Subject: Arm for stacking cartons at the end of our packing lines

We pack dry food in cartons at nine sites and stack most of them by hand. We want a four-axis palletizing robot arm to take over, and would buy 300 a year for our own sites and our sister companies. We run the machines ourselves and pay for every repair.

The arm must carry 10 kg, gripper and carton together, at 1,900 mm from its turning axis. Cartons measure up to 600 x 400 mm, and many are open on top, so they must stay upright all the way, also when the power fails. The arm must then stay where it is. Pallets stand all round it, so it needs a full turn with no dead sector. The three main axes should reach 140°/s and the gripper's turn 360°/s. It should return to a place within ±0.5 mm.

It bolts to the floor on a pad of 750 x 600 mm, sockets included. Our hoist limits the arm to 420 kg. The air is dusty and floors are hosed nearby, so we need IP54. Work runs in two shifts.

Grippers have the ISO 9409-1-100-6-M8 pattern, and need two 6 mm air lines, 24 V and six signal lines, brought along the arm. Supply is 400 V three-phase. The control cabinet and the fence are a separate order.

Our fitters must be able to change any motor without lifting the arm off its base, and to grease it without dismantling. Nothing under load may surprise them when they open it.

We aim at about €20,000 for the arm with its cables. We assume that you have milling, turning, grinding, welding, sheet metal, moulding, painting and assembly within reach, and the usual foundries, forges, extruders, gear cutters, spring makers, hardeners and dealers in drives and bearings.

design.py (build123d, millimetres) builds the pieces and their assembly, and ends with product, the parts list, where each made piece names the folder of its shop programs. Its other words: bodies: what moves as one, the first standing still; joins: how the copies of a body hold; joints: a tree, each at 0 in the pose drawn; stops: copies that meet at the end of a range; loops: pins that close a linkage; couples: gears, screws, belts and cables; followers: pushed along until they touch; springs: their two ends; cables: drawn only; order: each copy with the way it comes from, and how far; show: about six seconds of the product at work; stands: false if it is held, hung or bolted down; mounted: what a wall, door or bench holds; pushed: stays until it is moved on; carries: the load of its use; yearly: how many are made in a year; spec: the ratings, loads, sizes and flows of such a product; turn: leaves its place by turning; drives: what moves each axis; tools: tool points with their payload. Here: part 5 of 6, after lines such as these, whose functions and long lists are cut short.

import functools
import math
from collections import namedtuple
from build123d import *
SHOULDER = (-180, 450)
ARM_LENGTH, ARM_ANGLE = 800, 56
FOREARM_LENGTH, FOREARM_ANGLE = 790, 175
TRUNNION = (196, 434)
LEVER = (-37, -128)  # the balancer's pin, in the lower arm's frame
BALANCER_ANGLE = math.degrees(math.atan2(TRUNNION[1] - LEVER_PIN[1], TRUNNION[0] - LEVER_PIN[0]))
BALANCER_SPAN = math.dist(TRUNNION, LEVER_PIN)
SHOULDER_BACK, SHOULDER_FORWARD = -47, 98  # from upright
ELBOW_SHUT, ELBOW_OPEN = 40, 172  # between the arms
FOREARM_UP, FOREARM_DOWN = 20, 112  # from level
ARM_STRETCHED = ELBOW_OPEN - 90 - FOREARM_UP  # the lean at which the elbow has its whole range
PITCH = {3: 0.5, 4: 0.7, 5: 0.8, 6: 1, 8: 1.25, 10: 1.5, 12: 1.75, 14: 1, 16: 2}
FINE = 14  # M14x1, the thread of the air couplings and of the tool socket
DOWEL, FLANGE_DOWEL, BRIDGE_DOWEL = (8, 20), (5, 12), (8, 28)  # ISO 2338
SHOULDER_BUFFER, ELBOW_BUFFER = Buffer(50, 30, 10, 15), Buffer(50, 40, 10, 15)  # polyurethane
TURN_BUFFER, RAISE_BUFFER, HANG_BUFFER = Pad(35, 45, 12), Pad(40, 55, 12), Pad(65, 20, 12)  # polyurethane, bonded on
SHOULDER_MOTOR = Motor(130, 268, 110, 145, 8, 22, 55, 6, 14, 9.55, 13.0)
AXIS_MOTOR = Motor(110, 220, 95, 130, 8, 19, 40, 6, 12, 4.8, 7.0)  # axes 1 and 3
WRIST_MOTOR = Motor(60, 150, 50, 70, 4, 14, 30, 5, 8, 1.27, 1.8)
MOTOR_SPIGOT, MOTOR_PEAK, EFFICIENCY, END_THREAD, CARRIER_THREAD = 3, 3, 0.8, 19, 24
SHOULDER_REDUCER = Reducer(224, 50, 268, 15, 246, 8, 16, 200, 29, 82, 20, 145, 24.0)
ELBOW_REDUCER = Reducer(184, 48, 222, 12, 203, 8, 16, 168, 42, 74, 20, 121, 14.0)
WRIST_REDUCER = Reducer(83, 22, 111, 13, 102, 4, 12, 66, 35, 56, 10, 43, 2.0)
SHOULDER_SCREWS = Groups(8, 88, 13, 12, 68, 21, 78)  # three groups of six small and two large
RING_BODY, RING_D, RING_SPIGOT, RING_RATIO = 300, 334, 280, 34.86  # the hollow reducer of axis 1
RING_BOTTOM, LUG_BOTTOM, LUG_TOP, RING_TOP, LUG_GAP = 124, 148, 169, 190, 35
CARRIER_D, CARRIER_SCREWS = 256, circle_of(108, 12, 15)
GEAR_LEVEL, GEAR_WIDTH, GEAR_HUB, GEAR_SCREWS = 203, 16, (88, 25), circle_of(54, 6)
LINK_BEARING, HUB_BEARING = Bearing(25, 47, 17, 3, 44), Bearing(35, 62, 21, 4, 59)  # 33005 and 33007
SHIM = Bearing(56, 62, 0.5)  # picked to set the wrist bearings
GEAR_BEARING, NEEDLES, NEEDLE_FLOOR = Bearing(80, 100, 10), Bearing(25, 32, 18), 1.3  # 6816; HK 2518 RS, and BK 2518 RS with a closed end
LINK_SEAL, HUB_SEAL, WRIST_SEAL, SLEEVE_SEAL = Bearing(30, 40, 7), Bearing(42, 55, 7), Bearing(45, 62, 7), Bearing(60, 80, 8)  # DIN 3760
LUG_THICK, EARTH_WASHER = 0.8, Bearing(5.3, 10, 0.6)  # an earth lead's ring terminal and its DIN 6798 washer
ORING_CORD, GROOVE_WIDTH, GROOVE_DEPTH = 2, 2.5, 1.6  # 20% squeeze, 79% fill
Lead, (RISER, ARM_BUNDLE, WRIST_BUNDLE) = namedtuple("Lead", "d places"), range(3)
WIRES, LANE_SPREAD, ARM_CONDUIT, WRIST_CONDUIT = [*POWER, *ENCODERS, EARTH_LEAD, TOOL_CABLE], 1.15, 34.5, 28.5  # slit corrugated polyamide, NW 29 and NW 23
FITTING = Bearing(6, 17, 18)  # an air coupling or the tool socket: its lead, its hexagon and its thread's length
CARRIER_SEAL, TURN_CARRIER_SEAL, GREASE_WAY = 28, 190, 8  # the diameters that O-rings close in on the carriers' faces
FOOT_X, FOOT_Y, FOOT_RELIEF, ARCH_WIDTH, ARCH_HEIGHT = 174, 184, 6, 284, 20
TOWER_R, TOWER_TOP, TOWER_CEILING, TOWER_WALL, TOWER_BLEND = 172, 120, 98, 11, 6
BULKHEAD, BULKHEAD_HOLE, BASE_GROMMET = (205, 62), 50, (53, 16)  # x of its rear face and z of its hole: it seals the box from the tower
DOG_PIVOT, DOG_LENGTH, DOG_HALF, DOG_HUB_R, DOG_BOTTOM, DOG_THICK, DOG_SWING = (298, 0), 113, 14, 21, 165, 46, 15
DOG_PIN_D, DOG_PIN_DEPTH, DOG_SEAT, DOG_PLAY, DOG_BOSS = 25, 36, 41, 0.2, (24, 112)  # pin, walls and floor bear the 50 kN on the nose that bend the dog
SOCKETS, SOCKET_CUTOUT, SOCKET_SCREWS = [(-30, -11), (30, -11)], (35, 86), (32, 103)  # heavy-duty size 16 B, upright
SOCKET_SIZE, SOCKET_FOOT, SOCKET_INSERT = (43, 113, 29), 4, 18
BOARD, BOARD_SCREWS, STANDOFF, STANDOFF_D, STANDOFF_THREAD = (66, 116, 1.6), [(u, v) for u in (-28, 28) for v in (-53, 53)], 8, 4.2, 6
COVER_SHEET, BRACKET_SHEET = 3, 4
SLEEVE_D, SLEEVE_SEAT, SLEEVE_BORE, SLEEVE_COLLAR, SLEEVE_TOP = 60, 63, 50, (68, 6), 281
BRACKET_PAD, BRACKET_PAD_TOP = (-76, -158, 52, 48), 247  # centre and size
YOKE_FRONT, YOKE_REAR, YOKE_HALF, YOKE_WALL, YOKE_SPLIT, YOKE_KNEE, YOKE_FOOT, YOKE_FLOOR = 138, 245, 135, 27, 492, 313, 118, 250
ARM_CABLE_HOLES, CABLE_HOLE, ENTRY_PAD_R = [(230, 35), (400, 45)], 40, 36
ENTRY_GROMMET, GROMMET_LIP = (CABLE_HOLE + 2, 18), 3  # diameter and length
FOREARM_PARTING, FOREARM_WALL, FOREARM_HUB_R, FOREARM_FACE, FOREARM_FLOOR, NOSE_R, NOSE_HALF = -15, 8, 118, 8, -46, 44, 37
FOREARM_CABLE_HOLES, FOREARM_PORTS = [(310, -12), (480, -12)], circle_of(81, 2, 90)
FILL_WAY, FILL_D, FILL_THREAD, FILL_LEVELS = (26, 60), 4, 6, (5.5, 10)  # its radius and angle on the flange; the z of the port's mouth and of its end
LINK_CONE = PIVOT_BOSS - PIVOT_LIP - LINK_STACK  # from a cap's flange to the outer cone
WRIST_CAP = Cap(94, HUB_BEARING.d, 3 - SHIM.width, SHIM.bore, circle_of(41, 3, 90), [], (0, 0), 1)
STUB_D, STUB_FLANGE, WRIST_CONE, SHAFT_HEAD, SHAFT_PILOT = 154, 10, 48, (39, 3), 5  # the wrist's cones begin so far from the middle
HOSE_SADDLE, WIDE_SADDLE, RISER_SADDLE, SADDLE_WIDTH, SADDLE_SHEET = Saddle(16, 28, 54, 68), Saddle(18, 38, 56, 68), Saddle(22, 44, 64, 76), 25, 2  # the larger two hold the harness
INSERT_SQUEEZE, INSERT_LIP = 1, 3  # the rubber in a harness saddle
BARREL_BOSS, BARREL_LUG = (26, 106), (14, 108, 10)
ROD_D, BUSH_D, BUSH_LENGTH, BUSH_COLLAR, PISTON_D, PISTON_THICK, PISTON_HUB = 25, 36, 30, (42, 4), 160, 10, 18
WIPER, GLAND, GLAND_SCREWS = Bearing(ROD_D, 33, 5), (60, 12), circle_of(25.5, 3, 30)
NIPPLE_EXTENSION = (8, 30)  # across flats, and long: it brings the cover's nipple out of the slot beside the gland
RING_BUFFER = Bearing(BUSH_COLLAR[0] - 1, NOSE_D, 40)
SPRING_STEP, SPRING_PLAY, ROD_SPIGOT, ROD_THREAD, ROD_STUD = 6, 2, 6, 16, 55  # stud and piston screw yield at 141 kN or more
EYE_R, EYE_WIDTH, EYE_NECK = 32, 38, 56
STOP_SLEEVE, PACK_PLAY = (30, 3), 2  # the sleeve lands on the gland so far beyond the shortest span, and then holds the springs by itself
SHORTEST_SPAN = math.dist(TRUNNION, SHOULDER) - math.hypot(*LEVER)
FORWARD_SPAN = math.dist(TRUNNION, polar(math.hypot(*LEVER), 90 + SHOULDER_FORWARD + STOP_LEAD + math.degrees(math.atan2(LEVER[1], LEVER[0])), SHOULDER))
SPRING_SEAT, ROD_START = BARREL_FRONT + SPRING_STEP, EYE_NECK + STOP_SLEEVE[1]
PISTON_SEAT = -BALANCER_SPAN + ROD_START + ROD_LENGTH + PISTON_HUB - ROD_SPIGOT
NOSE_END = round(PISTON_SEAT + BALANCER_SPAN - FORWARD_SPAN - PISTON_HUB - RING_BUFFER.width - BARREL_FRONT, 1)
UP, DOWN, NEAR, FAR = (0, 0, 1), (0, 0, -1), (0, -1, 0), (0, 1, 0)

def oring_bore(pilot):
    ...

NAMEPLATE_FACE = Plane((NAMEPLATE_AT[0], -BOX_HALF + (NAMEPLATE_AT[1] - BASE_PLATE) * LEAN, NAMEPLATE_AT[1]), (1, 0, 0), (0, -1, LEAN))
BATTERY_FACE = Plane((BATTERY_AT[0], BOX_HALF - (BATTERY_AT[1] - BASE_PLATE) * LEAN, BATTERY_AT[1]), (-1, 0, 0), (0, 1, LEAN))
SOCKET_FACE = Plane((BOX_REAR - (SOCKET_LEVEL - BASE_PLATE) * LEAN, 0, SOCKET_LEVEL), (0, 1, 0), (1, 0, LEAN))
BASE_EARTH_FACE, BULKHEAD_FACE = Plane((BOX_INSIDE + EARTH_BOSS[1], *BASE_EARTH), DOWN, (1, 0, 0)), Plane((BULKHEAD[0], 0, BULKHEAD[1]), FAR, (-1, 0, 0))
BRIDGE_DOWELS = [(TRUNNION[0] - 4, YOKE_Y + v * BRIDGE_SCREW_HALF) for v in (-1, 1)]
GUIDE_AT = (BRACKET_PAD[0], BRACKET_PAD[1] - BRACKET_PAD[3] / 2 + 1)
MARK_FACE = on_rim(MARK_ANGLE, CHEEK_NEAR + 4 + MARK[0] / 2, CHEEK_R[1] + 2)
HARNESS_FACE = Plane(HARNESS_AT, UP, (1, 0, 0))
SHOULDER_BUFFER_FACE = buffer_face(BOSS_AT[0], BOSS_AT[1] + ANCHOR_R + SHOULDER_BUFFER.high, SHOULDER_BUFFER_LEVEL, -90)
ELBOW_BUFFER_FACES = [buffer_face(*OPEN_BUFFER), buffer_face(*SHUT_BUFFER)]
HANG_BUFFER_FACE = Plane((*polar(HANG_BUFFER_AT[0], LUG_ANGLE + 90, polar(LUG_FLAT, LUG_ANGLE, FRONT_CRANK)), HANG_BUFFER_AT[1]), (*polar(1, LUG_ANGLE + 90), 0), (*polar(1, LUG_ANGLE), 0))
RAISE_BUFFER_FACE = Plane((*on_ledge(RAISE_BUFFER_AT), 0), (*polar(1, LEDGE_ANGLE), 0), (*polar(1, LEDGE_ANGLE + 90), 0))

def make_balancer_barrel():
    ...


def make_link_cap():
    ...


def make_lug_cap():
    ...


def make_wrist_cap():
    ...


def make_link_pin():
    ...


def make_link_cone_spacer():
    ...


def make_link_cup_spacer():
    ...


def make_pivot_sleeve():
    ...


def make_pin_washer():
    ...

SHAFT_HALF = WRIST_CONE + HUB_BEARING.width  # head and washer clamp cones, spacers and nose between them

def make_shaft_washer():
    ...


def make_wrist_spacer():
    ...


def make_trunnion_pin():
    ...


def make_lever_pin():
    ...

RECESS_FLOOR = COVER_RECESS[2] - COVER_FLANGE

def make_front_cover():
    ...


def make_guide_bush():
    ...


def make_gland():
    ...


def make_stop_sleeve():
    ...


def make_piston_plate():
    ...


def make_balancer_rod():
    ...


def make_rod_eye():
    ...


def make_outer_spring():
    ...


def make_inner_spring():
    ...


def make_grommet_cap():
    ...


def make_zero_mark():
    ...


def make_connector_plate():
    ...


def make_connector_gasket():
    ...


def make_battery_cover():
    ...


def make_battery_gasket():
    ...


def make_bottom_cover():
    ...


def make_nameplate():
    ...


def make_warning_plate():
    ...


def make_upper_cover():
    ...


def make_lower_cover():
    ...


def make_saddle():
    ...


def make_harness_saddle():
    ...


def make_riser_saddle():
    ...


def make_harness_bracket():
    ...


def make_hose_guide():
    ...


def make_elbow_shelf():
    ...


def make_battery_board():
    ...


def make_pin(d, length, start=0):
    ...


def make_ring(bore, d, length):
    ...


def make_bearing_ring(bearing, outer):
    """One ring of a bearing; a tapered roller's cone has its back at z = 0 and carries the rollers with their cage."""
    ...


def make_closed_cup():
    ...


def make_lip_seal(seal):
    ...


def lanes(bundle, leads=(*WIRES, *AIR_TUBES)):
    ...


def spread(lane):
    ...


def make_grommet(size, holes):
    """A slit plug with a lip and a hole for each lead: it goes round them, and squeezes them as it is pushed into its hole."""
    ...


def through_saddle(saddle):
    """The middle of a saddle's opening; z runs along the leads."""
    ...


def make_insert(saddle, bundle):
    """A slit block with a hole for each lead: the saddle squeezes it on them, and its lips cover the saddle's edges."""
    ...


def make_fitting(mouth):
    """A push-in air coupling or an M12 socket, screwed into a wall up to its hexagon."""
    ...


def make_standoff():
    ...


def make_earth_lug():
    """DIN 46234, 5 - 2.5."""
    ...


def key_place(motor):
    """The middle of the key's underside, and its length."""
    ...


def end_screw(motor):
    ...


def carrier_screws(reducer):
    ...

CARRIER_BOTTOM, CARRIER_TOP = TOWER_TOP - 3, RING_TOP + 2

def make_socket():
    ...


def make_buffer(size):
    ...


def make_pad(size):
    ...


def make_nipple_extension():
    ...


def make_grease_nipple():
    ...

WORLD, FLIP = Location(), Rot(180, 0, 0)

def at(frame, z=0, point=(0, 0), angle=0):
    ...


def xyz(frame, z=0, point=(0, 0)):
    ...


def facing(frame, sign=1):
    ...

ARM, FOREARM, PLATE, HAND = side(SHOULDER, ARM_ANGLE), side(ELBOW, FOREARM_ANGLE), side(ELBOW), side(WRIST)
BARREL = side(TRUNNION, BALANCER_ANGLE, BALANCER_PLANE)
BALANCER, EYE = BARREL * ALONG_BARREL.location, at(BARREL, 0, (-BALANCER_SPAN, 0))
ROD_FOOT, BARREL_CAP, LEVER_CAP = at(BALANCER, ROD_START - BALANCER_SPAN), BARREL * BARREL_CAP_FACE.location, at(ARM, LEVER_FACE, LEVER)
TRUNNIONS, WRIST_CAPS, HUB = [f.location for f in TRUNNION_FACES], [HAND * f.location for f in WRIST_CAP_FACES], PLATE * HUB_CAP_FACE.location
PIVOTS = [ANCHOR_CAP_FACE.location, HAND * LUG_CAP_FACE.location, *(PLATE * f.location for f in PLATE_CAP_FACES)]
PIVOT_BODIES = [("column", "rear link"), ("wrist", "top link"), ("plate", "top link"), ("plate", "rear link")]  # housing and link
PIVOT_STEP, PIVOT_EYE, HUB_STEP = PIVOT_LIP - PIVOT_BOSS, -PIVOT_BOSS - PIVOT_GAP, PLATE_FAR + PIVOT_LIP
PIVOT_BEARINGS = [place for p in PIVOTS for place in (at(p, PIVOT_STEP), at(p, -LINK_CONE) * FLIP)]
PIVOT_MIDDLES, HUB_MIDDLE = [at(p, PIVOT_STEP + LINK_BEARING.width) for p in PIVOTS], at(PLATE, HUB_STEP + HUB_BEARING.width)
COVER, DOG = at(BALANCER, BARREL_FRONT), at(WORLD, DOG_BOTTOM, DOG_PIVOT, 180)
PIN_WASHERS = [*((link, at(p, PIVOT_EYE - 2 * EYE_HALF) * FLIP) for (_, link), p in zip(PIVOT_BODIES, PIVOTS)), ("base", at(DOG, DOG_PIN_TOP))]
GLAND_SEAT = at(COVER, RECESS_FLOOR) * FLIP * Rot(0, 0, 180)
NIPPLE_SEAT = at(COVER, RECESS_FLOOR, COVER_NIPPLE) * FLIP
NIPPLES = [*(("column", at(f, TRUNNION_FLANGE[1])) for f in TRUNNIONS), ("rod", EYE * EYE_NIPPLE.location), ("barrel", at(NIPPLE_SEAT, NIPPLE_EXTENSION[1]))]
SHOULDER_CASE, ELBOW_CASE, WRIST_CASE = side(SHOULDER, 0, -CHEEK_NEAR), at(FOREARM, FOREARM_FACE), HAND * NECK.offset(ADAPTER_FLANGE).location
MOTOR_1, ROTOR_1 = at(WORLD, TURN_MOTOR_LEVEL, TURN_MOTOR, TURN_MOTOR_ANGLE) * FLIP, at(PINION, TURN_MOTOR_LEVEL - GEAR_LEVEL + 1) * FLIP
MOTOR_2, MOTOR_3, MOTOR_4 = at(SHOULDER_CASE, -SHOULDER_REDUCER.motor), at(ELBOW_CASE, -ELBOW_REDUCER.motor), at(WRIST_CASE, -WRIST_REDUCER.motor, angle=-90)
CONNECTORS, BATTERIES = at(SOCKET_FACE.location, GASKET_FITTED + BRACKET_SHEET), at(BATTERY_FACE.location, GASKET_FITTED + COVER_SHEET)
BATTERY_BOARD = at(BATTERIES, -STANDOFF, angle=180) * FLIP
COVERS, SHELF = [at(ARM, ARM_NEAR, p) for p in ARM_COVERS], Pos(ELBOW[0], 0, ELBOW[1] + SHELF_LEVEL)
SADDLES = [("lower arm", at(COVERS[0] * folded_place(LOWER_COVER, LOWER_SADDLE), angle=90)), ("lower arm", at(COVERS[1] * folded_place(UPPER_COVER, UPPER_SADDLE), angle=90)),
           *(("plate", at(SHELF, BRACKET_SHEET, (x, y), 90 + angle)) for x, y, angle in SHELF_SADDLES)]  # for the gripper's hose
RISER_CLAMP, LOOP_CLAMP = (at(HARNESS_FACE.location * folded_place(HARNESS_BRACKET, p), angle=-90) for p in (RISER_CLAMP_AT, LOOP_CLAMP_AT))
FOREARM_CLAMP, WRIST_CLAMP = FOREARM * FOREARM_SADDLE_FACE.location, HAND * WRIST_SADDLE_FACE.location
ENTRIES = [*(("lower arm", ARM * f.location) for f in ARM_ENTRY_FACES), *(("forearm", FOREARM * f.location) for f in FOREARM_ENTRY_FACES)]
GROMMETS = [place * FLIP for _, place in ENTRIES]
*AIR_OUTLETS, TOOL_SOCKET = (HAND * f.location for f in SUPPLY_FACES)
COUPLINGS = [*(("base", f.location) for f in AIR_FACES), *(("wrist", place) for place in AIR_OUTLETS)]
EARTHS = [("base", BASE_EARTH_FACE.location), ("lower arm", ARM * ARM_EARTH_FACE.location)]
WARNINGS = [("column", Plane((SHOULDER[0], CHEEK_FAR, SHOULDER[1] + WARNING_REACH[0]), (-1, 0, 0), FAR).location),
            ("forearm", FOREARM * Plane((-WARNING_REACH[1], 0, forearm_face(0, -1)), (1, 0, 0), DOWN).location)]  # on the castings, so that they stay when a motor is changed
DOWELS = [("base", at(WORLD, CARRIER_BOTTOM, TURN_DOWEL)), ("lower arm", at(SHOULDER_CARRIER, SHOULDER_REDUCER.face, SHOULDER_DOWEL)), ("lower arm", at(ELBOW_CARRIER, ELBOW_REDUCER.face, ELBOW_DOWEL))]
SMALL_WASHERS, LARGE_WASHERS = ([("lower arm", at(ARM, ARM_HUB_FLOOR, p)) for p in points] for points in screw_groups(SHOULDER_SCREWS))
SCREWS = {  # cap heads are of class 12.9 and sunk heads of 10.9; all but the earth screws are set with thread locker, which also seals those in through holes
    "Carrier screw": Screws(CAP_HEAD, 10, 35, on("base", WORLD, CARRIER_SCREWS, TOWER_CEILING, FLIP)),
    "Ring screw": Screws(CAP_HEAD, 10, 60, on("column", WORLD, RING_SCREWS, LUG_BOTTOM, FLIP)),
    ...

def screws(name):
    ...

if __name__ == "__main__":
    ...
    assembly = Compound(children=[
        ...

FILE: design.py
        at(HAND * FLIP, SHAFT_HALF) * make_shaft_washer(),  # Shaft washer-1
        *[at(HAND * turn, WRIST_CONE - 1) * FLIP * make_lip_seal(WRIST_SEAL) for turn in (WORLD, FLIP)],  # Wrist seal
        *[at(HAND * turn, NOSE_HALF) * make_wrist_spacer() for turn in (WORLD, FLIP)],  # Wrist spacer
        *[at(place, -WRIST_CAP.length - SHIM.width) * make_ring(SHIM.bore, SHIM.d - 0.2, SHIM.width) for place in WRIST_CAPS],  # Wrist shim
        *[place * make_wrist_cap() for place in WRIST_CAPS],  # Wrist cap
        *[place * make_bearing_ring(LINK_BEARING, False) for place in PIVOT_BEARINGS],  # Link bearing cone
        *[place * make_bearing_ring(LINK_BEARING, True) for place in PIVOT_BEARINGS],  # Link bearing cup
        *[place * make_link_cone_spacer() for place in PIVOT_MIDDLES],  # Link cone spacer
        *[place * make_link_cup_spacer() for place in PIVOT_MIDDLES],  # Link cup spacer
        *[at(place, PIVOT_STEP - 1) * FLIP * make_lip_seal(LINK_SEAL) for place in PIVOTS],  # Link seal
        *[at(place, -LINK_CONE) * FLIP * make_link_pin() for place in PIVOTS],  # Link pin
        *[at(place, PIVOT_EYE) * make_pivot_sleeve() for place in PIVOTS],  # Pivot sleeve
        *[place * make_pin_washer() for _, place in PIN_WASHERS],  # Pin washer
        *[place * make_link_cap() for place in (PIVOTS[0], BARREL_CAP, *PIVOTS[2:])],  # Link cap
        PIVOTS[1] * make_lug_cap(),  # Lug cap-1
        BARREL * make_balancer_barrel(),  # Balancer barrel-1
        COVER * make_front_cover(),  # Front cover-1
        *[place * make_guide_bush() for place in (GLAND_SEAT, at(COVER, NOSE_END))],  # Guide bush
        at(GLAND_SEAT, BUSH_COLLAR[1]) * make_ring(*WIPER[:3]),  # Rod wiper-1
        GLAND_SEAT * make_gland(),  # Gland-1

        at(COVER, NOSE_END) * make_ring(*RING_BUFFER[:3]),  # Ring buffer-1
        at(BALANCER, SPRING_SEAT) * make_outer_spring(),  # Outer spring-1
        at(BALANCER, SPRING_SEAT + SPRING_STEP) * make_inner_spring(),  # Inner spring-1
        at(BALANCER, PISTON_SEAT) * make_piston_plate(),  # Piston plate-1
        ROD_FOOT * make_balancer_rod(),  # Balancer rod-1
        at(ROD_FOOT, -STOP_SLEEVE[1]) * make_stop_sleeve(),  # Stop sleeve-1
        at(ROD_FOOT, ROD_STUD / 2 + 1) * make_pin(ROD_THREAD, ROD_STUD, -ROD_STUD),  # Rod stud-1
        EYE * make_rod_eye(),  # Rod eye-1
        *[at(EYE * turn, EYE_WIDTH / 2 - NEEDLES.width) * make_ring(*NEEDLES[:3]) for turn in (WORLD, FLIP)],  # Needle bearing
        *[at(BARREL * turn, BARREL_BOSS[1] - NEEDLES.width) * make_closed_cup() for turn in (WORLD, FLIP)],  # Trunnion bearing
        *[place * make_trunnion_pin() for place in TRUNNIONS],  # Trunnion pin
        *[place * make_grease_nipple() for _, place in NIPPLES],  # Grease nipple
        NIPPLE_SEAT * make_nipple_extension(),  # Nipple extension-1
        LEVER_CAP * make_lever_pin(),  # Lever pin-1
        *[at(WORLD, YOKE_SPLIT - DOWEL[1] / 2, p) * make_pin(*BRIDGE_DOWEL) for p in BRIDGE_DOWELS],  # Bridge dowel
        ARM * SHOULDER_BUFFER_FACE.location * make_buffer(SHOULDER_BUFFER),  # Shoulder buffer-1
        *[ARM * face.location * make_buffer(ELBOW_BUFFER) for face in ELBOW_BUFFER_FACES],  # Elbow buffer
        HAND * RAISE_BUFFER_FACE.location * make_pad(RAISE_BUFFER),  # Raise buffer-1
        HAND * HANG_BUFFER_FACE.location * make_pad(HANG_BUFFER),  # Hang buffer-1
        MARK_FACE.location * make_zero_mark(),  # Zero mark-1
        at(WORLD, BRACKET_PAD_TOP, GUIDE_AT, 90) * make_hose_guide(),  # Hose guide-1
        COVERS[0] * make_lower_cover(),  # Lower cover-1
        COVERS[1] * make_upper_cover(),  # Upper cover-1
        SHELF * make_elbow_shelf(),  # Elbow shelf-1
        *[place * make_saddle() for place in (*(f for _, f in SADDLES), WRIST_CLAMP)],  # Saddle
        HARNESS_FACE.location * make_harness_bracket(),  # Harness bracket-1
        RISER_CLAMP * make_riser_saddle(),  # Riser saddle-1
        *[place * make_harness_saddle() for place in (LOOP_CLAMP, FOREARM_CLAMP)],  # Harness saddle
        RISER_CLAMP * make_insert(RISER_SADDLE, RISER),  # Riser insert-1
        *[place * make_insert(WIDE_SADDLE, ARM_BUNDLE) for place in (LOOP_CLAMP, FOREARM_CLAMP)],  # Harness insert
        WRIST_CLAMP * make_insert(HOSE_SADDLE, WRIST_BUNDLE),  # Wrist insert-1
        BULKHEAD_FACE.location * make_grommet(BASE_GROMMET, [(d, spread(place)) for d, place in lanes(RISER, WIRES)]),  # Base grommet-1
        *[place * make_grommet(ENTRY_GROMMET, lanes(ARM_BUNDLE)) for place in GROMMETS[:2]],  # Arm grommet
        *[place * make_grommet(ENTRY_GROMMET, lanes(WRIST_BUNDLE)) for place in GROMMETS[2:]],  # Forearm grommet
        *[place * make_grommet_cap() for _, place in ENTRIES],  # Grommet cap
        *[place * make_fitting(FITTING.bore) for _, place in COUPLINGS],  # Air coupling
        TOOL_SOCKET * make_fitting(11),  # Tool socket-1
        *[at(place, EARTH_WASHER.width) * make_earth_lug() for _, place in EARTHS],  # Earth lug
        *[place * make_ring(*EARTH_WASHER[:3]) for _, place in EARTHS],  # Earth lock washer
        SOCKET_FACE.location * make_connector_gasket(),  # Connector gasket-1
        at(CONNECTORS, -BRACKET_SHEET) * make_connector_plate(),  # Connector plate-1
        at(CONNECTORS, 0, SOCKETS[0]) * make_socket(),  # Power socket-1
        at(CONNECTORS, 0, SOCKETS[1]) * make_socket(),  # Signal socket-1
        BATTERY_FACE.location * make_battery_gasket(),  # Battery gasket-1
        at(BATTERIES, -COVER_SHEET) * make_battery_cover(),  # Battery cover-1
        *[at(BATTERIES, 0, p) * FLIP * make_standoff() for p in BOARD_SCREWS],  # Standoff
        BATTERY_BOARD * make_battery_board(),  # Battery board-1
        at(WORLD, ARCH_HEIGHT - COVER_SHEET) * make_bottom_cover(),  # Bottom cover-1
        NAMEPLATE_FACE.location * make_nameplate(),  # Nameplate-1
        *[place * make_warning_plate() for _, place in WARNINGS],  # Warning plate
        *[place * screw for place, screw in screws("Carrier screw")],  # Carrier screw
        *[place * screw for place, screw in screws("Ring screw")],  # Ring screw
        *[place * screw for place, screw in screws("Gear screw")],  # Gear screw
        *[place * screw for place, screw in screws("Pinion screw")],  # Pinion screw
        *[place * screw for place, screw in screws("Axis motor screw")],  # Axis motor screw
        *[place * screw for place, screw in screws("Shoulder motor screw")],  # Shoulder motor screw
        *[place * screw for place, screw in screws("Wrist motor screw")],  # Wrist motor screw
        *[place * screw for place, screw in screws("Reducer screw")],  # Reducer screw
        *[place * screw for place, screw in screws("Wrist reducer screw")],  # Wrist reducer screw
        *[place * screw for place, screw in screws("Shoulder input screw")],  # Shoulder input screw
        *[place * screw for place, screw in screws("Elbow input screw")],  # Elbow input screw
        *[place * screw for place, screw in screws("Wrist input screw")],  # Wrist input screw
        *[place * screw for place, screw in screws("Small shoulder screw")],  # Small shoulder screw
        *[place * screw for place, screw in screws("Large shoulder screw")],  # Large shoulder screw
        *[place * screw for place, screw in screws("Small elbow screw")],  # Small elbow screw
        *[place * screw for place, screw in screws("Large elbow screw")],  # Large elbow screw
        *[place * screw for place, screw in screws("Flange screw")],  # Flange screw
        *[place * screw for place, screw in screws("Stub screw")],  # Stub screw
        *[place * screw for place, screw in screws("Pin screw")],  # Pin screw
        *[place * screw for place, screw in screws("Shaft screw")],  # Shaft screw
        *[place * screw for place, screw in screws("Cap screw")],  # Cap screw
        *[place * screw for place, screw in screws("Cap plug")],  # Cap plug
        *[place * screw for place, screw in screws("Trunnion screw")],  # Trunnion screw
        *[place * screw for place, screw in screws("Lever screw")],  # Lever screw
        *[place * screw for place, screw in screws("Barrel screw")],  # Barrel screw
        *[place * screw for place, screw in screws("Gland screw")],  # Gland screw
        *[place * screw for place, screw in screws("Jack plug")],  # Jack plug
        *[place * screw for place, screw in screws("Piston screw")],  # Piston screw
        *[place * screw for place, screw in screws("Bridge screw")],  # Bridge screw
        *[place * screw for place, screw in screws("Wrist grease plug")],  # Wrist grease plug
        *[place * screw for place, screw in screws("Cover plug")],  # Cover plug
        *[place * screw for place, screw in screws("Grease plug")],  # Grease plug
        *[place * screw for place, screw in screws("Blanking screw")],  # Blanking screw
        *[place * screw for place, screw in screws("Neck plug")],  # Neck plug
        *[place * screw for place, screw in screws("Cover screw")],  # Cover screw
        *[place * screw for place, screw in screws("Bottom screw")],  # Bottom screw
        *[place * screw for place, screw in screws("Guide screw")],  # Guide screw
        *[place * screw for place, screw in screws("Saddle screw")],  # Saddle screw
        *[place * screw for place, screw in screws("Harness screw")],  # Harness screw
        *[place * screw for place, screw in screws("Grommet screw")],  # Grommet screw
        *[place * screw for place, screw in screws("Earth screw")],  # Earth screw
        *[place * screw for place, screw in screws("Mark screw")],  # Mark screw
        *[place * screw for place, screw in screws("Socket screw")],  # Socket screw
        *[place * screw for place, screw in screws("Battery cover screw")],  # Battery cover screw
        *[place * screw for place, screw in screws("Board screw")],  # Board screw
        *[place * screw for place, screw in screws("Nameplate screw")],  # Nameplate screw
    ])


# ======== The product
WHITE, DARK, STEEL, RUBBER = "white paint", "#3a3a3c paint", "steel", "black rubber"
IRON, ALUMINIUM, C45, SHEET_STEEL = "cast iron", "aluminium A356", "steel C45", "mild steel S235"
STEEL_DENSITY, POLYURETHANE_DENSITY, POLYURETHANE = 0.00785, 0.00115, "polyurethane rubber"
MADE = {
    **dict.fromkeys(("Base", "Yoke bridge", "Elbow plate", "Top link", "Rear link"), (IRON, WHITE)),
    **dict.fromkeys(("Lower arm", "Forearm", "Wrist housing"), (ALUMINIUM, WHITE)),
    **dict.fromkeys(("Link cap", "Lug cap", "Hub cap", "Wrist cap", "Motor adapter", "Grommet cap"), ("aluminium 6061-T6", WHITE)),
    **dict.fromkeys(("Pin washer", "Rod eye", "Gland"), (C45, WHITE)),
    **dict.fromkeys(("Trunnion pin", "Lever pin"), ("case-hardening steel 16MnCr5", WHITE)),
    **dict.fromkeys(("Wrist shaft", "Stub washer", "Shaft washer", "Pinion washer", "Piston plate"), (C45, STEEL)),
    **dict.fromkeys(("Link cone spacer", "Link cup spacer", "Hub cone spacer", "Hub cup spacer"), (C45, STEEL)),
    **dict.fromkeys(("Tool flange", "Cable sleeve"), (C45, "blackened steel")), "Stop dog": ("structural steel S355", "blackened steel"), "Stop sleeve": (C45, "zinc steel"),
    **dict.fromkeys(("Centre gear", "Pinion"), ("case-hardening steel 16MnCr5", STEEL)),
    **dict.fromkeys(("Outer spring", "Inner spring"), ("spring steel", "black paint")),
    **dict.fromkeys(("Lower cover", "Upper cover", "Elbow shelf", "Hose guide", "Harness bracket"), ("structural steel S355", WHITE)),
    **dict.fromkeys(("Saddle", "Harness saddle", "Riser saddle", "Connector plate", "Battery cover", "Bottom cover"), (SHEET_STEEL, WHITE)),
    **dict.fromkeys(("Connector gasket", "Battery gasket"), ("foam", RUBBER)),
    **dict.fromkeys(("Column", "Balancer barrel", "Front cover", "Elbow stub"), ("ductile iron", WHITE)), **dict.fromkeys(("Pivot sleeve", "Wrist spacer", "Link pin", "Dog pin"), ("alloy steel 42CrMo4", STEEL)),
    "Balancer rod": ("hardened shaft steel", "chrome"), "Guide bush": ("phosphor bronze", "bronze"),
    "Sleeve cap": ("acetal (POM)", "white plastic"), "Zero mark": ("brass C360", "brass"), "Nameplate": ("aluminium 5052-H32", "aluminium"), "Warning plate": ("aluminium 5052-H32", "yellow paint"), "Battery board": ("FR4", "green plastic")}


def bought(name, grams, finish=STEEL, material="steel", threads=()):
    return {"bought": name, "grams": round(grams, 1), "finish": finish, "material": material, **({"threads": list(threads)} if threads else {})}


def oring(pilot):
    return {"bought": f"ORING {oring_bore(pilot)}x{ORING_CORD}"}


def thread(size, point, z0, z1, male=False):
    return {"male": male, "d": size, "pitch": PITCH[size], "from": [*point, z0], "to": [*point, z1]}


def motor_pieces(label, motor, rating):
    name, grams = f"AC servo motor {motor.frame} mm, {rating}, {motor.newton_metres} N m, with 24 V spring brake, absolute encoder, thermal protector, shaft seal and key", 1000 * motor.kg
    key = STEEL_DENSITY * motor.key ** 2 * key_place(motor)[1]
    end = [thread(end_screw(motor), (0, 0), motor.shaft_length, motor.shaft_length - END_THREAD)]
    return {f"{label} motor stator": bought(name, 0.685 * grams, DARK), f"{label} motor rotor": bought(name, 0.25 * grams, threads=end), f"{label} motor brake": bought(name, 0.055 * grams),
            f"{label} motor encoder": bought(name, 0.01 * grams - key, "black plastic", "plastic"), f"{label} motor key": bought(name, key), f"{label} motor O-ring": oring(motor.pilot)}


def reducer_pieces(label, reducer, finish, input_grams):
    name, grams = f"two-stage cycloidal reducer, {reducer.flange} mm, ratio {reducer.ratio}, with main bearings, lip seal and input gear", 1000 * reducer.kg
    holes = [thread(size, p, reducer.face, reducer.face - CARRIER_THREAD) for size, points in carrier_screws(reducer) for p in points]
    return {f"{label} reducer case": bought(name, 0.24 * grams, finish), f"{label} reducer carrier": bought(name, 0.76 * grams - input_grams, DARK, threads=holes), f"{label} reducer input": bought(name, input_grams),
            f"{label} O-ring": oring(reducer.body)}


def sized(kind, bearing):
    return f"{kind} {bearing.bore}x{bearing.d}x{bearing.width}"


RING_NAME = f"hollow two-stage cycloidal reducer, {RING_D} mm, ratio {RING_RATIO}, with main bearings, lip seal and input tube"
BOUGHT = {
    **motor_pieces("Axis", AXIS_MOTOR, "400 V 1.5 kW"), **motor_pieces("Shoulder", SHOULDER_MOTOR, "400 V 3 kW"), **motor_pieces("Wrist", WRIST_MOTOR, "400 V 0.4 kW"),
    **reducer_pieces("Shoulder", SHOULDER_REDUCER, DARK, 360), **reducer_pieces("Elbow", ELBOW_REDUCER, DARK, 260), **reducer_pieces("Wrist", WRIST_REDUCER, WHITE, 130),
    "Turn reducer case": bought(RING_NAME, 11500, WHITE),
    "Turn reducer carrier": bought(RING_NAME, 22000, DARK, threads=[thread(10, p, CARRIER_BOTTOM, CARRIER_BOTTOM + CARRIER_THREAD) for p in CARRIER_SCREWS]),
    "Turn reducer input": bought(RING_NAME, 1500, threads=[thread(6, p, GEAR_LEVEL, CARRIER_TOP + 1) for p in GEAR_SCREWS]),
    "Turn O-ring": oring(RING_SPIGOT), "Turn carrier O-ring": oring(TURN_CARRIER_SEAL), "Carrier O-ring": oring(CARRIER_SEAL), "Fill O-ring": oring(FILL_D),
    **dict.fromkeys(("Gear bearing inner ring", "Gear bearing outer ring"), bought(sized("ball bearing 6816", GEAR_BEARING), 75)),
    **dict.fromkeys(("Hub bearing cone", "Hub bearing cup"), bought(sized("tapered roller bearing 33007", HUB_BEARING), 130)),
    **dict.fromkeys(("Link bearing cone", "Link bearing cup"), bought(sized("tapered roller bearing 33005", LINK_BEARING), 65)),
    "Needle bearing": bought(sized("sealed needle roller bearing HK 2518 RS", NEEDLES), 29), "Trunnion bearing": bought(sized("sealed, closed-end needle roller bearing BK 2518 RS", NEEDLES), 34),
    "Rod wiper": bought(sized("rod wiper", WIPER), 2, RUBBER, "rubber NBR"), "Ring buffer": bought(sized("polyurethane spring 95 Shore A", RING_BUFFER), 220, RUBBER, POLYURETHANE),
    **{f"{label} seal": bought(sized("shaft seal DIN 3760", seal), grams, RUBBER, "rubber NBR") for label, seal, grams in (("Sleeve", SLEEVE_SEAL, 25), ("Hub", HUB_SEAL, 12), ("Wrist", WRIST_SEAL, 15), ("Link", LINK_SEAL, 7))},
    "Sleeve bush": bought(f"nylon push-in cable bushing for a {SLEEVE_BORE} hole", 9, "black plastic", "PA6"),
    "Wrist shim": bought(sized("shim ring", SHIM), 2), "Earth lug": bought("ring terminal DIN 46234, M5, 2.5 mm2", 1, "zinc steel", "copper"),
    "Earth lock washer": bought(sized("toothed lock washer DIN 6798 A", EARTH_WASHER), 0.2, "zinc steel"),
    **{f"{label} grommet": bought(f"slit strain-relief grommet for {len(lanes(bundle))} leads, {CABLE_HOLE} hole", grams, RUBBER, "rubber EPDM") for label, bundle, grams in (("Arm", ARM_BUNDLE, 27), ("Forearm", WRIST_BUNDLE, 31))},
    "Base grommet": bought(f"slit cable entry grommet IP54 for {len(WIRES)} cables, {BULKHEAD_HOLE} hole", 35, RUBBER, "rubber EPDM"),
    **{f"{label} insert": bought(f"slit clamp insert for {len(lanes(bundle))} leads", grams, RUBBER, "rubber EPDM") for label, bundle, grams in (("Riser", RISER, 45), ("Harness", ARM_BUNDLE, 37), ("Wrist", WRIST_BUNDLE, 25))},
    "Air coupling": bought("push-in bulkhead coupling M14x1 for 6 mm tube, 10 bar", 28, "nickel", "brass", [thread(FINE, (0, 0), 0, -FITTING.width, True)]),
    "Tool socket": bought("M12 panel socket M14x1, A-coded, 8 poles, 30 V 2 A, IP67", 22, "nickel", "brass", [thread(FINE, (0, 0), 0, -FITTING.width, True)]),
    **{f"{label} buffer": bought(f"polyurethane buffer 90 Shore A, {b.d}x{b.high} with M{b.screw} stud", grams, RUBBER, POLYURETHANE, [thread(b.screw, (0, 0), 0, -b.stud, True)])
       for label, b, grams in (("Shoulder", SHOULDER_BUFFER, 105), ("Elbow", ELBOW_BUFFER, 130))},
    **{f"{label} buffer": bought("polyurethane pad 90 Shore A, {}x{}x{}".format(*size), POLYURETHANE_DENSITY * math.prod(size), RUBBER, POLYURETHANE)
       for label, size in (("Turn", TURN_BUFFER), ("Raise", RAISE_BUFFER), ("Hang", HANG_BUFFER))},
    "Grease nipple": bought("grease nipple DIN 71412 M6", 3, "zinc steel", threads=[thread(6, (0, 0), 0, -5, True)]),
    "Nipple extension": bought(f"grease nipple extension M6, {NIPPLE_EXTENSION[1]} long", 11, "zinc steel", threads=[thread(6, (0, 0), 0, -6, True), thread(6, (0, 0), NIPPLE_EXTENSION[1], NIPPLE_EXTENSION[1] - 8)]),
    "Power socket": bought("heavy-duty socket size 16 B, four modules of 8 poles and earth, 400 V 16 A, keyed, with two levers and flange gasket", 260, "grey paint", "aluminium"),
    "Signal socket": bought("heavy-duty socket size 16 B, 40 poles, 250 V 10 A, keyed, with two levers and flange gasket", 260, "grey paint", "aluminium"),
    "Rod stud": bought(f"stud DIN 976-1 M{ROD_THREAD}x{ROD_STUD}, class 10.9, with high-strength locking coat DIN 267-27", 73, "blackened steel", threads=[thread(ROD_THREAD, (0, 0), 0, -ROD_STUD, True)]),
    **{f"{label} dowel": {"bought": "ISO2338 {}x{}".format(*size)} for label, size in (("Bridge", BRIDGE_DOWEL), ("Carrier", DOWEL), ("Flange", FLANGE_DOWEL))},
    **{f"{label} shoulder washer": {"bought": f"ISO7089 M{size}", "finish": "zinc steel"} for label, size in (("Small", SHOULDER_SCREWS.small), ("Large", SHOULDER_SCREWS.large))},
    "Standoff": bought(f"blind self-clinching standoff M3x{STANDOFF}", 0.5, "zinc steel", threads=[thread(3, (0, 0), STANDOFF, STANDOFF - STANDOFF_THREAD)]),
    **{name: {"bought": f"{s.standard} M{s.size}x{s.length}", "finish": "zinc steel"} for name, s in SCREWS.items()}}


def copies(name, *numbers):
    return [f"{name}-{n}" for n in numbers or (1,)]


def one(*names, n=1):
    return [f"{name}-{n}" for name in names]


def stator(label, n=1):
    return one(f"{label} motor stator", f"{label} motor brake", f"{label} motor encoder", n=n)


def rotor(label, n=1):
    return one(f"{label} motor rotor", f"{label} motor key", n=n)


def reducer_unit(label):
    return one(f"{label} reducer case", f"{label} reducer carrier", f"{label} reducer input")


def bearing(label, n):
    return one(f"{label} bearing cone", f"{label} bearing cup", n=n)


BODIES = {
    "base": one("Base", "Turn carrier O-ring", "Dog pin", "Base grommet"),
    "stop dog": ["Stop dog-1", *copies("Turn buffer", 1, 2)],
    "column": [*one("Column", "Yoke bridge", "Turn reducer case", "Turn O-ring", "Gear bearing outer ring", "Sleeve seal", "Shoulder reducer case", "Shoulder O-ring", "Axis motor O-ring", "Shoulder motor O-ring", "Zero mark", "Hose guide"),
               *stator("Axis"), *stator("Shoulder"), *copies("Trunnion pin", 1, 2), *copies("Bridge dowel", 1, 2), *one("Harness bracket", "Riser saddle", "Riser insert", "Harness saddle", "Harness insert")],
    "centre gear": one("Centre gear", "Turn reducer input", "Gear bearing inner ring"),
    "turn rotor": [*rotor("Axis"), *one("Pinion", "Pinion washer")],
    "lower arm": [*one("Lower arm", "Shoulder reducer carrier", "Elbow reducer carrier", "Elbow stub", "Stub washer", "Lever pin", "Lower cover", "Upper cover"), *copies("Hub bearing cone", 1, 2), *copies("Arm grommet", 1, 2),
                  *copies("Carrier O-ring", 1, 2, 3), *one("Hub cone spacer", "Shoulder buffer"), *copies("Elbow buffer", 1, 2)],
    "shoulder rotor": [*rotor("Shoulder"), "Shoulder reducer input-1"],
    "forearm": [*one("Forearm", "Elbow reducer case", "Elbow O-ring", "Wrist shaft", "Shaft washer"), *stator("Axis", 2), *copies("Wrist spacer", 1, 2), *copies("Hub bearing cone", 3, 4), *copies("Forearm grommet", 1, 2),
                *one("Axis motor O-ring", "Harness saddle", "Harness insert", n=2)],
    "elbow rotor": [*rotor("Axis", 2), "Elbow reducer input-1"],
    "wrist": [*one("Wrist housing", "Motor adapter", "Wrist reducer case", "Wrist O-ring", "Wrist motor O-ring", "Raise buffer", "Hang buffer"), *stator("Wrist"), *copies("Hub bearing cup", 3, 4), *copies("Wrist shim", 1, 2), *copies("Wrist cap", 1, 2),
              *copies("Wrist seal", 1, 2), *one("Wrist insert", "Tool socket"), "Saddle-5"],
    "wrist rotor": [*rotor("Wrist"), "Wrist reducer input-1"],
    "flange": [*one("Tool flange", "Wrist reducer carrier", "Flange dowel", "Fill O-ring"), "Carrier O-ring-4"],
    "plate": [*one("Elbow plate", "Hub seal", "Hub cap", "Hub cup spacer", "Elbow shelf"), *copies("Hub bearing cup", 1, 2)],
    "rear link": one("Rear link"),
    "top link": one("Top link"),
    "barrel": [*one("Balancer barrel", "Front cover", "Rod wiper", "Gland", "Nipple extension", "Ring buffer", "Outer spring", "Inner spring"), "Link cap-2", *copies("Guide bush", 1, 2), *copies("Trunnion bearing", 1, 2)],
    "rod": [*one("Balancer rod", "Rod eye", "Rod stud", "Stop sleeve", "Piston plate"), *copies("Needle bearing", 1, 2)]}
PIVOT_CAPS = ["Link cap-1", "Lug cap-1", "Link cap-3", "Link cap-4"]
for n, (housing, link) in enumerate(PIVOT_BODIES, 1):
    BODIES[housing] += [*one("Link seal", "Link cup spacer", n=n), PIVOT_CAPS[n - 1], *copies("Link bearing cup", 2 * n - 1, 2 * n)]
    BODIES[link] += [*one("Link pin", "Pivot sleeve", "Link cone spacer", n=n), *copies("Link bearing cone", 2 * n - 1, 2 * n)]
for name, seats in [("Saddle", SADDLES), ("Grommet cap", ENTRIES), ("Air coupling", COUPLINGS), ("Earth lug", EARTHS), ("Earth lock washer", EARTHS), ("Grease nipple", NIPPLES), ("Carrier dowel", DOWELS), ("Pin washer", PIN_WASHERS), ("Warning plate", WARNINGS),
                    ("Small shoulder washer", SMALL_WASHERS), ("Large shoulder washer", LARGE_WASHERS), *((name, s.seats) for name, s in SCREWS.items())]:
    for n, (body, _) in enumerate(seats, 1):
        BODIES[body].append(f"{name}-{n}")

PRESSED = [("Cable sleeve-1", "Base-1"), ("Dog pin-1", "Base-1"), ("Sleeve cap-1", "Cable sleeve-1"), ("Sleeve bush-1", "Cable sleeve-1"),
           ("Base grommet-1", "Base-1"), ("Sleeve seal-1", "Column-1"), ("Hub seal-1", "Elbow plate-1"), ("Flange dowel-1", "Tool flange-1"),
           *zip(copies("Carrier dowel", 1, 2, 3), one("Turn reducer carrier", "Shoulder reducer carrier", "Lower arm")), *zip(copies("Link seal", 1, 2, 3, 4), one("Yoke bridge", "Wrist housing", "Elbow plate", "Elbow plate")),
           *((c, f"{seat}-1") for name, seat in (("Bridge dowel", "Column"), ("Guide bush", "Front cover"), ("Wrist seal", "Wrist housing"), ("Needle bearing", "Rod eye"), ("Trunnion bearing", "Balancer barrel"),
                                                 ("Arm grommet", "Lower arm"), ("Forearm grommet", "Forearm")) for c in copies(name, 1, 2))]  # seals and needle cups are drawn as fitted, without their oversize
CLAMPS = [("Riser insert-1", "Riser saddle-1", RISER_CLAMP), ("Harness insert-1", "Harness saddle-1", LOOP_CLAMP), ("Harness insert-2", "Harness saddle-2", FOREARM_CLAMP), ("Wrist insert-1", "Saddle-5", WRIST_CLAMP)]
BONDED = [("Ring buffer-1", "Front cover-1"), ("Turn buffer-1", "Stop dog-1"), ("Turn buffer-2", "Stop dog-1"), ("Raise buffer-1", "Wrist housing-1"), ("Hang buffer-1", "Wrist housing-1"),
          ("Warning plate-1", "Column-1"), ("Warning plate-2", "Forearm-1")]


def hinge(name, parent, child, frame, way, **more):
    return {"name": name, "type": "hinge", "on": parent, "moves": child, "at": xyz(frame), "axis": list(way), **more}


LEAN_BACK, ELBOW_ANGLE = 90 - ARM_ANGLE, ARM_ANGLE + 180 - FOREARM_ANGLE
LEANS = [SHOULDER_BACK + LEAN_BACK, SHOULDER_FORWARD + LEAN_BACK]
DIPS = [180 - FOREARM_ANGLE - FOREARM_UP, 180 - FOREARM_ANGLE + FOREARM_DOWN]
BARREL_SWING, BARREL_MIDDLE = math.degrees(math.asin(math.hypot(*LEVER) / math.dist(TRUNNION, SHOULDER))), math.degrees(math.atan2(TRUNNION[1] - SHOULDER[1], TRUNNION[0] - SHOULDER[0])) - BALANCER_ANGLE

# The controller couples shoulder and elbow: it keeps the forearm between FOREARM_UP and FOREARM_DOWN, and the flange above the floor; each has one fixed range here
JOINTS = [
    hinge("turn", "base", "column", at(WORLD, LUG_BOTTOM), UP, range=[-180, 180]),
    hinge("stop dog", "base", "stop dog", at(DOG, DOG_SEAT / 2), UP, range=[-DOG_SWING, DOG_SWING]),
    hinge("shoulder", "column", "lower arm", SHOULDER_CASE, NEAR, range=LEANS),
    hinge("elbow", "lower arm", "forearm", ELBOW_CASE, FAR, range=[ELBOW_SHUT - ELBOW_ANGLE, ELBOW_OPEN - ELBOW_ANGLE], after={"shoulder": ARM_STRETCHED + LEAN_BACK}),
    hinge("wrist level", "forearm", "wrist", HAND, NEAR, range=[-DIPS[1], -DIPS[0]]),
    hinge("flange", "wrist", "flange", WRIST_CASE, UP, range=[-360, 360]),
    hinge("plate level", "lower arm", "plate", HUB_MIDDLE, NEAR, range=[-LEANS[1], -LEANS[0]]),
    hinge("rear link", "column", "rear link", PIVOT_MIDDLES[0], NEAR, range=LEANS),
    hinge("top link", "plate", "top link", PIVOT_MIDDLES[2], NEAR, range=DIPS),
    hinge("trunnion", "column", "barrel", BARREL, NEAR, range=[round(BARREL_MIDDLE + way * BARREL_SWING, 1) for way in (-1, 1)]),
    {"name": "balancer", "type": "slide", "on": "barrel", "moves": "rod", "at": xyz(COVER, RECESS_FLOOR + BUSH_LENGTH), "axis": facing(BALANCER, -1),
     "range": [round(SHORTEST_SPAN - BALANCER_SPAN - 1), round(FORWARD_SPAN - BALANCER_SPAN, 1)]},
    hinge("centre gear", "column", "centre gear", at(WORLD, GEAR_LEVEL), UP),
    hinge("turn rotor", "column", "turn rotor", MOTOR_1, UP),
    hinge("shoulder rotor", "column", "shoulder rotor", MOTOR_2, NEAR),
    hinge("elbow rotor", "forearm", "elbow rotor", MOTOR_3, NEAR),
    hinge("wrist rotor", "wrist", "wrist rotor", MOTOR_4, UP)]


def geared(follower, joint, label, ratio):
    return {"follows": follower, "drive": joint, "ratio": ratio, "between": one(f"{label} reducer input", f"{label} reducer carrier"), "unit": True}


def drive(joint, label, n, motor, ratio, speed, reducer_peak):
    rated = math.floor(motor.newton_metres * ratio * EFFICIENCY)
    return {"joint": joint, "by": one(f"{label} motor stator", f"{label} motor rotor", n=n), "rated": rated, "peak": min(MOTOR_PEAK * rated, reducer_peak), "speed": speed, "brake": True}


def put(names, way=None, travel=60):
    names = [names] if isinstance(names, str) else names
    return {"put": names, "from": list(way), "travel": travel} if way else {"put": names}


def screwed(name, *bodies, reach=30):
    """The steps that drive the screws of these bodies, one for each direction."""
    ways = {}
    for n, (body, place) in enumerate(SCREWS[name].seats, 1):
        if not bodies or body in bodies:
            ways.setdefault(tuple(facing(place)), []).append(f"{name}-{n}")
    return [put(names, way, SCREWS[name].length + reach) for way, names in ways.items()]


def group(name, *steps):
    return {"group": name, "steps": list(steps)}


def pivot_steps(n):
    """Seal, bearings and spacers go in from the cap's side, and the sleeve from the link's."""
    out = facing(PIVOTS[n - 1])
    return [put(f"Link seal-{n}", out, 80), put(bearing("Link", 2 * n - 1), out), put(one("Link cone spacer", "Link cup spacer", n=n), out), put(bearing("Link", 2 * n), out),
            put(f"Pivot sleeve-{n}", facing(PIVOTS[n - 1], -1), 70)]


def pinned(n):
    return [put(f"Link pin-{n}", facing(PIVOTS[n - 1]), 110), put(PIVOT_CAPS[n - 1], facing(PIVOTS[n - 1]), 20)]


def clamped(n):
    back = facing(PIVOTS[n - 1], -1)
    return [put(f"Pin washer-{n}", back, 30), put(f"Pin screw-{n}", back, 55)]


def earthed(n, body):
    out = facing(EARTHS[n - 1][1])
    return [put(f"Earth lock washer-{n}", out, 140), put(f"Earth lug-{n}", out, 140), *screwed("Earth screw", body, reach=140)]


def closed(body):
    return [*screwed("Cap screw", body), *screwed("Cap plug", body)]


FORWARD, BACKWARD, AHEAD, BEHIND = facing(BALANCER, -1), facing(BALANCER), (-1, 0, 0), facing(CONNECTORS)
# An input gear is screwed to its motor and goes in and out with it, so a motor is changed from outside; here it comes with its reducer
# Carrier screws, cable sleeve and bottom cover are the only work from below, done on a turn-over stand before the arm goes on; the harness is drawn in from the box's rear opening
ORDER = [
    put("Base-1"), *screwed("Grease plug", "base"), *screwed("Blanking screw", "base"), put(copies("Air coupling", 1, 2), facing(COUPLINGS[0][1]), 30),
    group("stop dog", put("Stop dog-1"), put("Turn buffer-1", FAR), put("Turn buffer-2", NEAR)), put("Dog pin-1", UP, 90), put("@stop dog", UP), put("Pin washer-5", UP), *screwed("Pin screw", "base"),
    group("turn reducer", put(reducer_unit("Turn")), put("Turn O-ring-1", UP), put("Turn carrier O-ring-1", DOWN), put("Carrier dowel-1", DOWN), put("Centre gear-1", UP), *screwed("Gear screw"),
          put(one("Gear bearing inner ring", "Gear bearing outer ring"), UP)),
    group("column", put("Column-1"), put("@turn reducer", DOWN, 90), *screwed("Ring screw"), *screwed("Grease plug", "column"), put(copies("Bridge dowel", 1, 2), UP)),
    put("@column", UP, 120), *screwed("Carrier screw"), put("Cable sleeve-1", DOWN, 300), put("Sleeve bush-1", DOWN, 110), put("Bottom cover-1", DOWN), *screwed("Bottom screw"),
    put("Sleeve seal-1", UP, 40), put("Sleeve cap-1", UP, 30),
    group("turn motor", put(stator("Axis") + rotor("Axis")), put("Pinion-1", DOWN), put("Pinion washer-1", DOWN), *screwed("Pinion screw")),
    put("Axis motor O-ring-1", UP, 12), {"put": ["@turn motor"], "path": [[0, 0, 85], [40, 300, 0]]}, *screwed("Axis motor screw", "column"),
    group("shoulder reducer", put(reducer_unit("Shoulder")), put("Shoulder O-ring-1", FAR, 90), put(copies("Carrier O-ring", 1, 2), NEAR), put("Carrier dowel-2", NEAR)),
    put("@shoulder reducer", NEAR, 320), *screwed("Reducer screw", "column"), put("Shoulder motor O-ring-1", FAR), put(stator("Shoulder") + rotor("Shoulder"), FAR, 150), *screwed("Shoulder motor screw"), *screwed("Shoulder input screw"),
    group("lower arm", put("Lower arm-1"), put("Carrier dowel-3", FAR), *earthed(2, "lower arm"), *screwed("Grease plug", "lower arm"),
          put("Shoulder buffer-1", facing(ARM * SHOULDER_BUFFER_FACE.location)), *(put(f"Elbow buffer-{n}", facing(ARM * face.location)) for n, face in enumerate(ELBOW_BUFFER_FACES, 1))),
    put("@lower arm", NEAR, 300), put([f"{name} shoulder washer-{n + 1}" for name, seats in (("Small", SMALL_WASHERS), ("Large", LARGE_WASHERS)) for n in range(len(seats))], NEAR, 110),
    *screwed("Small shoulder screw"), *screwed("Large shoulder screw"),
    group("elbow reducer", put(reducer_unit("Elbow")), put("Elbow O-ring-1", FAR, 90), put("Carrier O-ring-3", NEAR)),
    group("forearm", put("Forearm-1"), put("@elbow reducer", NEAR, 120), *screwed("Reducer screw", "forearm"), put("Axis motor O-ring-2", FAR), put(stator("Axis", 2) + rotor("Axis", 2), FAR), *screwed("Axis motor screw", "forearm"),
          *screwed("Elbow input screw"), *screwed("Grease plug", "forearm")),
    put("@forearm", FAR, 120), put("Elbow stub-1", NEAR), *screwed("Small elbow screw"), *screwed("Large elbow screw"),
    group("wrist reducer", put(reducer_unit("Wrist")), put("Wrist O-ring-1", UP), put(["Carrier O-ring-4", "Fill O-ring-1"], DOWN)),
    group("wrist drive", put("Motor adapter-1"), put("@wrist reducer", DOWN), *screwed("Grease plug", "wrist"), put("Wrist motor O-ring-1", UP), put(stator("Wrist") + rotor("Wrist"), UP), *screwed("Wrist motor screw"), *screwed("Wrist input screw")),
    group("tool flange", put("Tool flange-1"), put("Flange dowel-1", UP), *screwed("Wrist grease plug")),
    group("wrist", put("Wrist housing-1"), put("Wrist seal-1", NEAR), put("Wrist seal-2", FAR), put("Raise buffer-1", facing(HAND * RAISE_BUFFER_FACE.location), 90), put("Hang buffer-1", facing(HAND * HANG_BUFFER_FACE.location)),
          put("@wrist drive", DOWN, 220), *screwed("Wrist reducer screw"), put("@tool flange", DOWN), *screwed("Flange screw"),
          *screwed("Blanking screw", "wrist"), *screwed("Neck plug"), put([*copies("Air coupling", 3, 4), "Tool socket-1"], facing(TOOL_SOCKET), 30), *pivot_steps(2), *pinned(2)),
    put("@wrist", AHEAD, 120), *(put(names, way) for n, way in ((1, NEAR), (2, FAR)) for names in (f"Wrist spacer-{n}", bearing("Hub", n + 2))),
    put("Wrist shaft-1", NEAR, 160), put("Shaft washer-1", FAR), *screwed("Shaft screw"), *(put(f"Wrist {name}-{n}", way) for n, way in ((1, NEAR), (2, FAR)) for name in ("shim", "cap")), *closed("wrist"),
    put(copies("Arm grommet", 1, 2) + copies("Forearm grommet", 1, 2), FAR), put(copies("Grommet cap", 1, 2, 3, 4), FAR), *screwed("Grommet screw"),
    put("Harness bracket-1", facing(RISER_CLAMP), 40), *screwed("Cover screw", "column"), *(put(name, facing(place), 50) for *names, place in CLAMPS for name in names),
    *screwed("Saddle screw", "column", reach=90), *screwed("Harness screw", reach=90),
    group("front cover", put("Front cover-1"), put("Guide bush-1", FORWARD, 90), put("Guide bush-2", BACKWARD), put("Ring buffer-1", BACKWARD), *screwed("Cover plug"), put("Nipple extension-1", FORWARD, 70), put("Grease nipple-4", FORWARD),
          put("Rod wiper-1", FORWARD), put("Gland-1", FORWARD, 70), *screwed("Gland screw", reach=60)),
    group("spring pack", put("Rod eye-1"), put("Needle bearing-1", NEAR), put("Needle bearing-2", FAR), put("Grease nipple-3", facing(NIPPLES[2][1])), put("Rod stud-1", BACKWARD), put("Stop sleeve-1", BACKWARD),
          put("Balancer rod-1", BACKWARD, 80), put("@front cover", BACKWARD, 560), put("Inner spring-1", BACKWARD, 360), put("Outer spring-1", BACKWARD, 360), put("Piston plate-1", BACKWARD), *screwed("Piston screw")),
    group("balancer", put("Balancer barrel-1"), put("Trunnion bearing-1", NEAR), put("Trunnion bearing-2", FAR), put("@spring pack", FORWARD, 380), *screwed("Barrel screw"), put("Link cap-2", BACKWARD), *closed("barrel")),
    put("@balancer", BACKWARD, 560), put("Trunnion pin-1", NEAR), put("Trunnion pin-2", FAR), *screwed("Trunnion screw"), put("Grease nipple-1", NEAR), put("Grease nipple-2", FAR),
    put("Lever pin-1", NEAR, 120), *screwed("Lever screw"), *screwed("Jack plug"),
    group("bridge", put("Yoke bridge-1"), *pivot_steps(1), *pinned(1), *closed("column")), put("@bridge", UP, 80), *screwed("Bridge screw", reach=160),
    put("Rear link-1", NEAR, 90), *clamped(1), put("Top link-1", NEAR, 90), *clamped(2),
    group("plate", put("Elbow plate-1"), put("Hub seal-1", NEAR, 90), put(bearing("Hub", 1), NEAR, 80), put(one("Hub cone spacer", "Hub cup spacer"), NEAR), put(bearing("Hub", 2), NEAR), *pivot_steps(3), *pivot_steps(4)),
    put("@plate", NEAR, 90), put("Stub washer-1", NEAR), *screwed("Stub screw"), put("Hub cap-1", NEAR), *pinned(4), *clamped(4), *pinned(3), *clamped(3), *closed("plate"),
    put(one("Lower cover", "Upper cover", "Elbow shelf"), NEAR, 150), *screwed("Cover screw", "lower arm", "plate"),
    *(put(f"Saddle-{n}", facing(place), 40) for n, (_, place) in enumerate(SADDLES, 1)), *screwed("Saddle screw", "lower arm", "plate"),
    put("Hose guide-1", NEAR, 100), *screwed("Guide screw"), put("Zero mark-1", facing(MARK_FACE.location)), *screwed("Mark screw"), *screwed("Blanking screw", "column"),
    group("connector plate", put("Connector plate-1"), put(one("Power socket", "Signal socket"), BEHIND), *screwed("Socket screw")),
    {"put": ["Base grommet-1"], "path": [[70, 0, 0], [0, 0, 20], [100, 0, 0]]}, *earthed(1, "base"), put("Connector gasket-1", BEHIND), put("@connector plate", BEHIND), *screwed("Cover screw", "base"),
    group("battery pack", put("Battery cover-1"), put(copies("Standoff", 1, 2, 3, 4), facing(BATTERIES)), put("Battery board-1", facing(BATTERY_BOARD)), *screwed("Board screw")),
    put("Battery gasket-1", facing(BATTERIES)), put("@battery pack", facing(BATTERIES)), *screwed("Battery cover screw"), put(copies("Warning plate", 1, 2), FAR), put("Nameplate-1", facing(NAMEPLATE_FACE.location)), *screwed("Nameplate screw")]


def way(body, frame, point, heading, across, offset=(0, 0)):
    """A point of a cable with its direction; the offset is its place in the bundle."""
    here = frame * Plane(point, Vector(across) - Vector(across).project_to_line(Vector(heading)), heading).location
    return [body, xyz(here, 0, offset), facing(here)]


def bundle(body, frame, offset, *points):
    return [way(body, frame, point, heading, across, offset) for point, heading, across in points]


def held(body, frame, lane, start, end):
    """Straight through a grommet or an insert, along its z."""
    return [[body, xyz(frame, z, lane), facing(frame, 1 if end > start else -1)] for z in (start, end)]


def in_clamp(body, place, saddle, lane, way=1):
    reach = way * (SADDLE_WIDTH / 2 + INSERT_LIP)
    return held(body, place * through_saddle(saddle).location, lane, -reach, reach)


def in_grommet(n, lane, way=1):
    return held(ENTRIES[n][0], GROMMETS[n], lane, *(-GROMMET_LIP - 2, ENTRY_GROMMET[1])[::way])


X, Y, MIDDLE = Vector(1, 0, 0), Vector(0, 1, 0), (0, 0)


def pole(socket, up, heading=DOWN, lane=MIDDLE):
    x, y = SOCKETS[socket]
    return way("base", CONNECTORS, (x, y + up, -SOCKET_INSERT), heading, X, lane)


def from_socket(socket, lead):
    """From a socket through the grommet in the bulkhead, and to the foot of axis 1."""
    lane = lead.places[RISER]
    return [pole(socket, -14, DOWN, lane), *held("base", BULKHEAD_FACE.location, spread(lane), -GROMMET_LIP - 2, BASE_GROMMET[1] + 2), way("base", WORLD, (56, 0, 44), -X, Y, lane)]


def at_fitting(body, place, heading):
    return way(body, place, (0, 0, -FITTING.width), heading, X)


def riser(lead):
    """Up the hollow reducer to the clamp on the cheek: the turn of axis 1 twists this length."""
    lane = lead.places[RISER]
    return [way("base", WORLD, (0, 0, TOWER_CEILING - 4), UP, Y, lane), *bundle("column", WORLD, lane, ((0, 0, SLEEVE_TOP + 4), UP, Y), ((-8, 40, 430), (0, 0.35, 1), Y)),
            *in_clamp("column", RISER_CLAMP, RISER_SADDLE, lane)]


def shoulder_loop(lane):
    return [*in_clamp("column", LOOP_CLAMP, WIDE_SADDLE, lane), *bundle("column", WORLD, lane, ((123, 198, 838), (0.57, 0.82, 0.04), (-0.5, 0.4, -0.8))),
            *bundle("lower arm", WORLD, lane, ((158, 360, 737), (-0.3, 0.45, -0.84), (-0.7, -0.7, -0.1)), ((29, 329, 589), (-0.68, -0.67, -0.29), (0.1, -0.5, 0.9))), *in_grommet(0, lane)]


def elbow_loop(lane):
    return [*in_grommet(1, lane, -1), *bundle("lower arm", ARM, lane, ((369, 12, -143), (-0.09, -0.54, -0.84), X)),
            *bundle("forearm", FOREARM, lane, ((51, 327, -258), (-0.73, -0.68, 0), (0.5, -0.5, 0.7)), ((24, 105, -143), (0.61, -0.56, 0.56), (0.6, 0.8, 0.1))), *in_clamp("forearm", FOREARM_CLAMP, WIDE_SADDLE, lane)]


def wrist_loop(lane):
    return [*in_grommet(3, lane, -1), *bundle("forearm", FOREARM, lane, ((574, -34, -225), (0.94, -0.09, -0.34), Y)), *bundle("wrist", HAND, lane, ((53, 19, -167), (-0.55, -0.15, 0.82), Y)),
            *in_clamp("wrist", WRIST_CLAMP, HOSE_SADDLE, lane, -1)]


def to_the_elbow(lead):
    """Round the shoulder, through the lower arm, and round the elbow to the clamp on the forearm."""
    lane, ((x0, y0), (x1, y1)) = lead.places[ARM_BUNDLE], ARM_CABLE_HOLES
    return [*riser(lead), *shoulder_loop(lane), way("lower arm", ARM, ((x0 + x1) / 2, (y0 + y1) / 2, 84), X, DOWN, lane), *elbow_loop(lane)]


def to_the_wrist(lead):
    """On through the forearm, and round the wrist to the clamp on its far cheek."""
    lane, ((x0, y0), (x1, y1)) = lead.places[WRIST_BUNDLE], FOREARM_CABLE_HOLES
    return [*to_the_elbow(lead), way("forearm", FOREARM, (x0 - 46, y0 + 10, -130), (1, -0.3, 0), UP, lane), *in_grommet(2, lane),
            way("forearm", FOREARM, ((x0 + x1) / 2, (y0 + y1) / 2 + 36, -6), X, DOWN, lane), *wrist_loop(lane)]


def lug(n, heading):
    body, place = EARTHS[n]
    return way(body, place, (16, 0, 2 + EARTH_WASHER.width), heading, Y)


def cable(d, points, finish=RUBBER):
    return {"d": d, "finish": finish, "through": points}
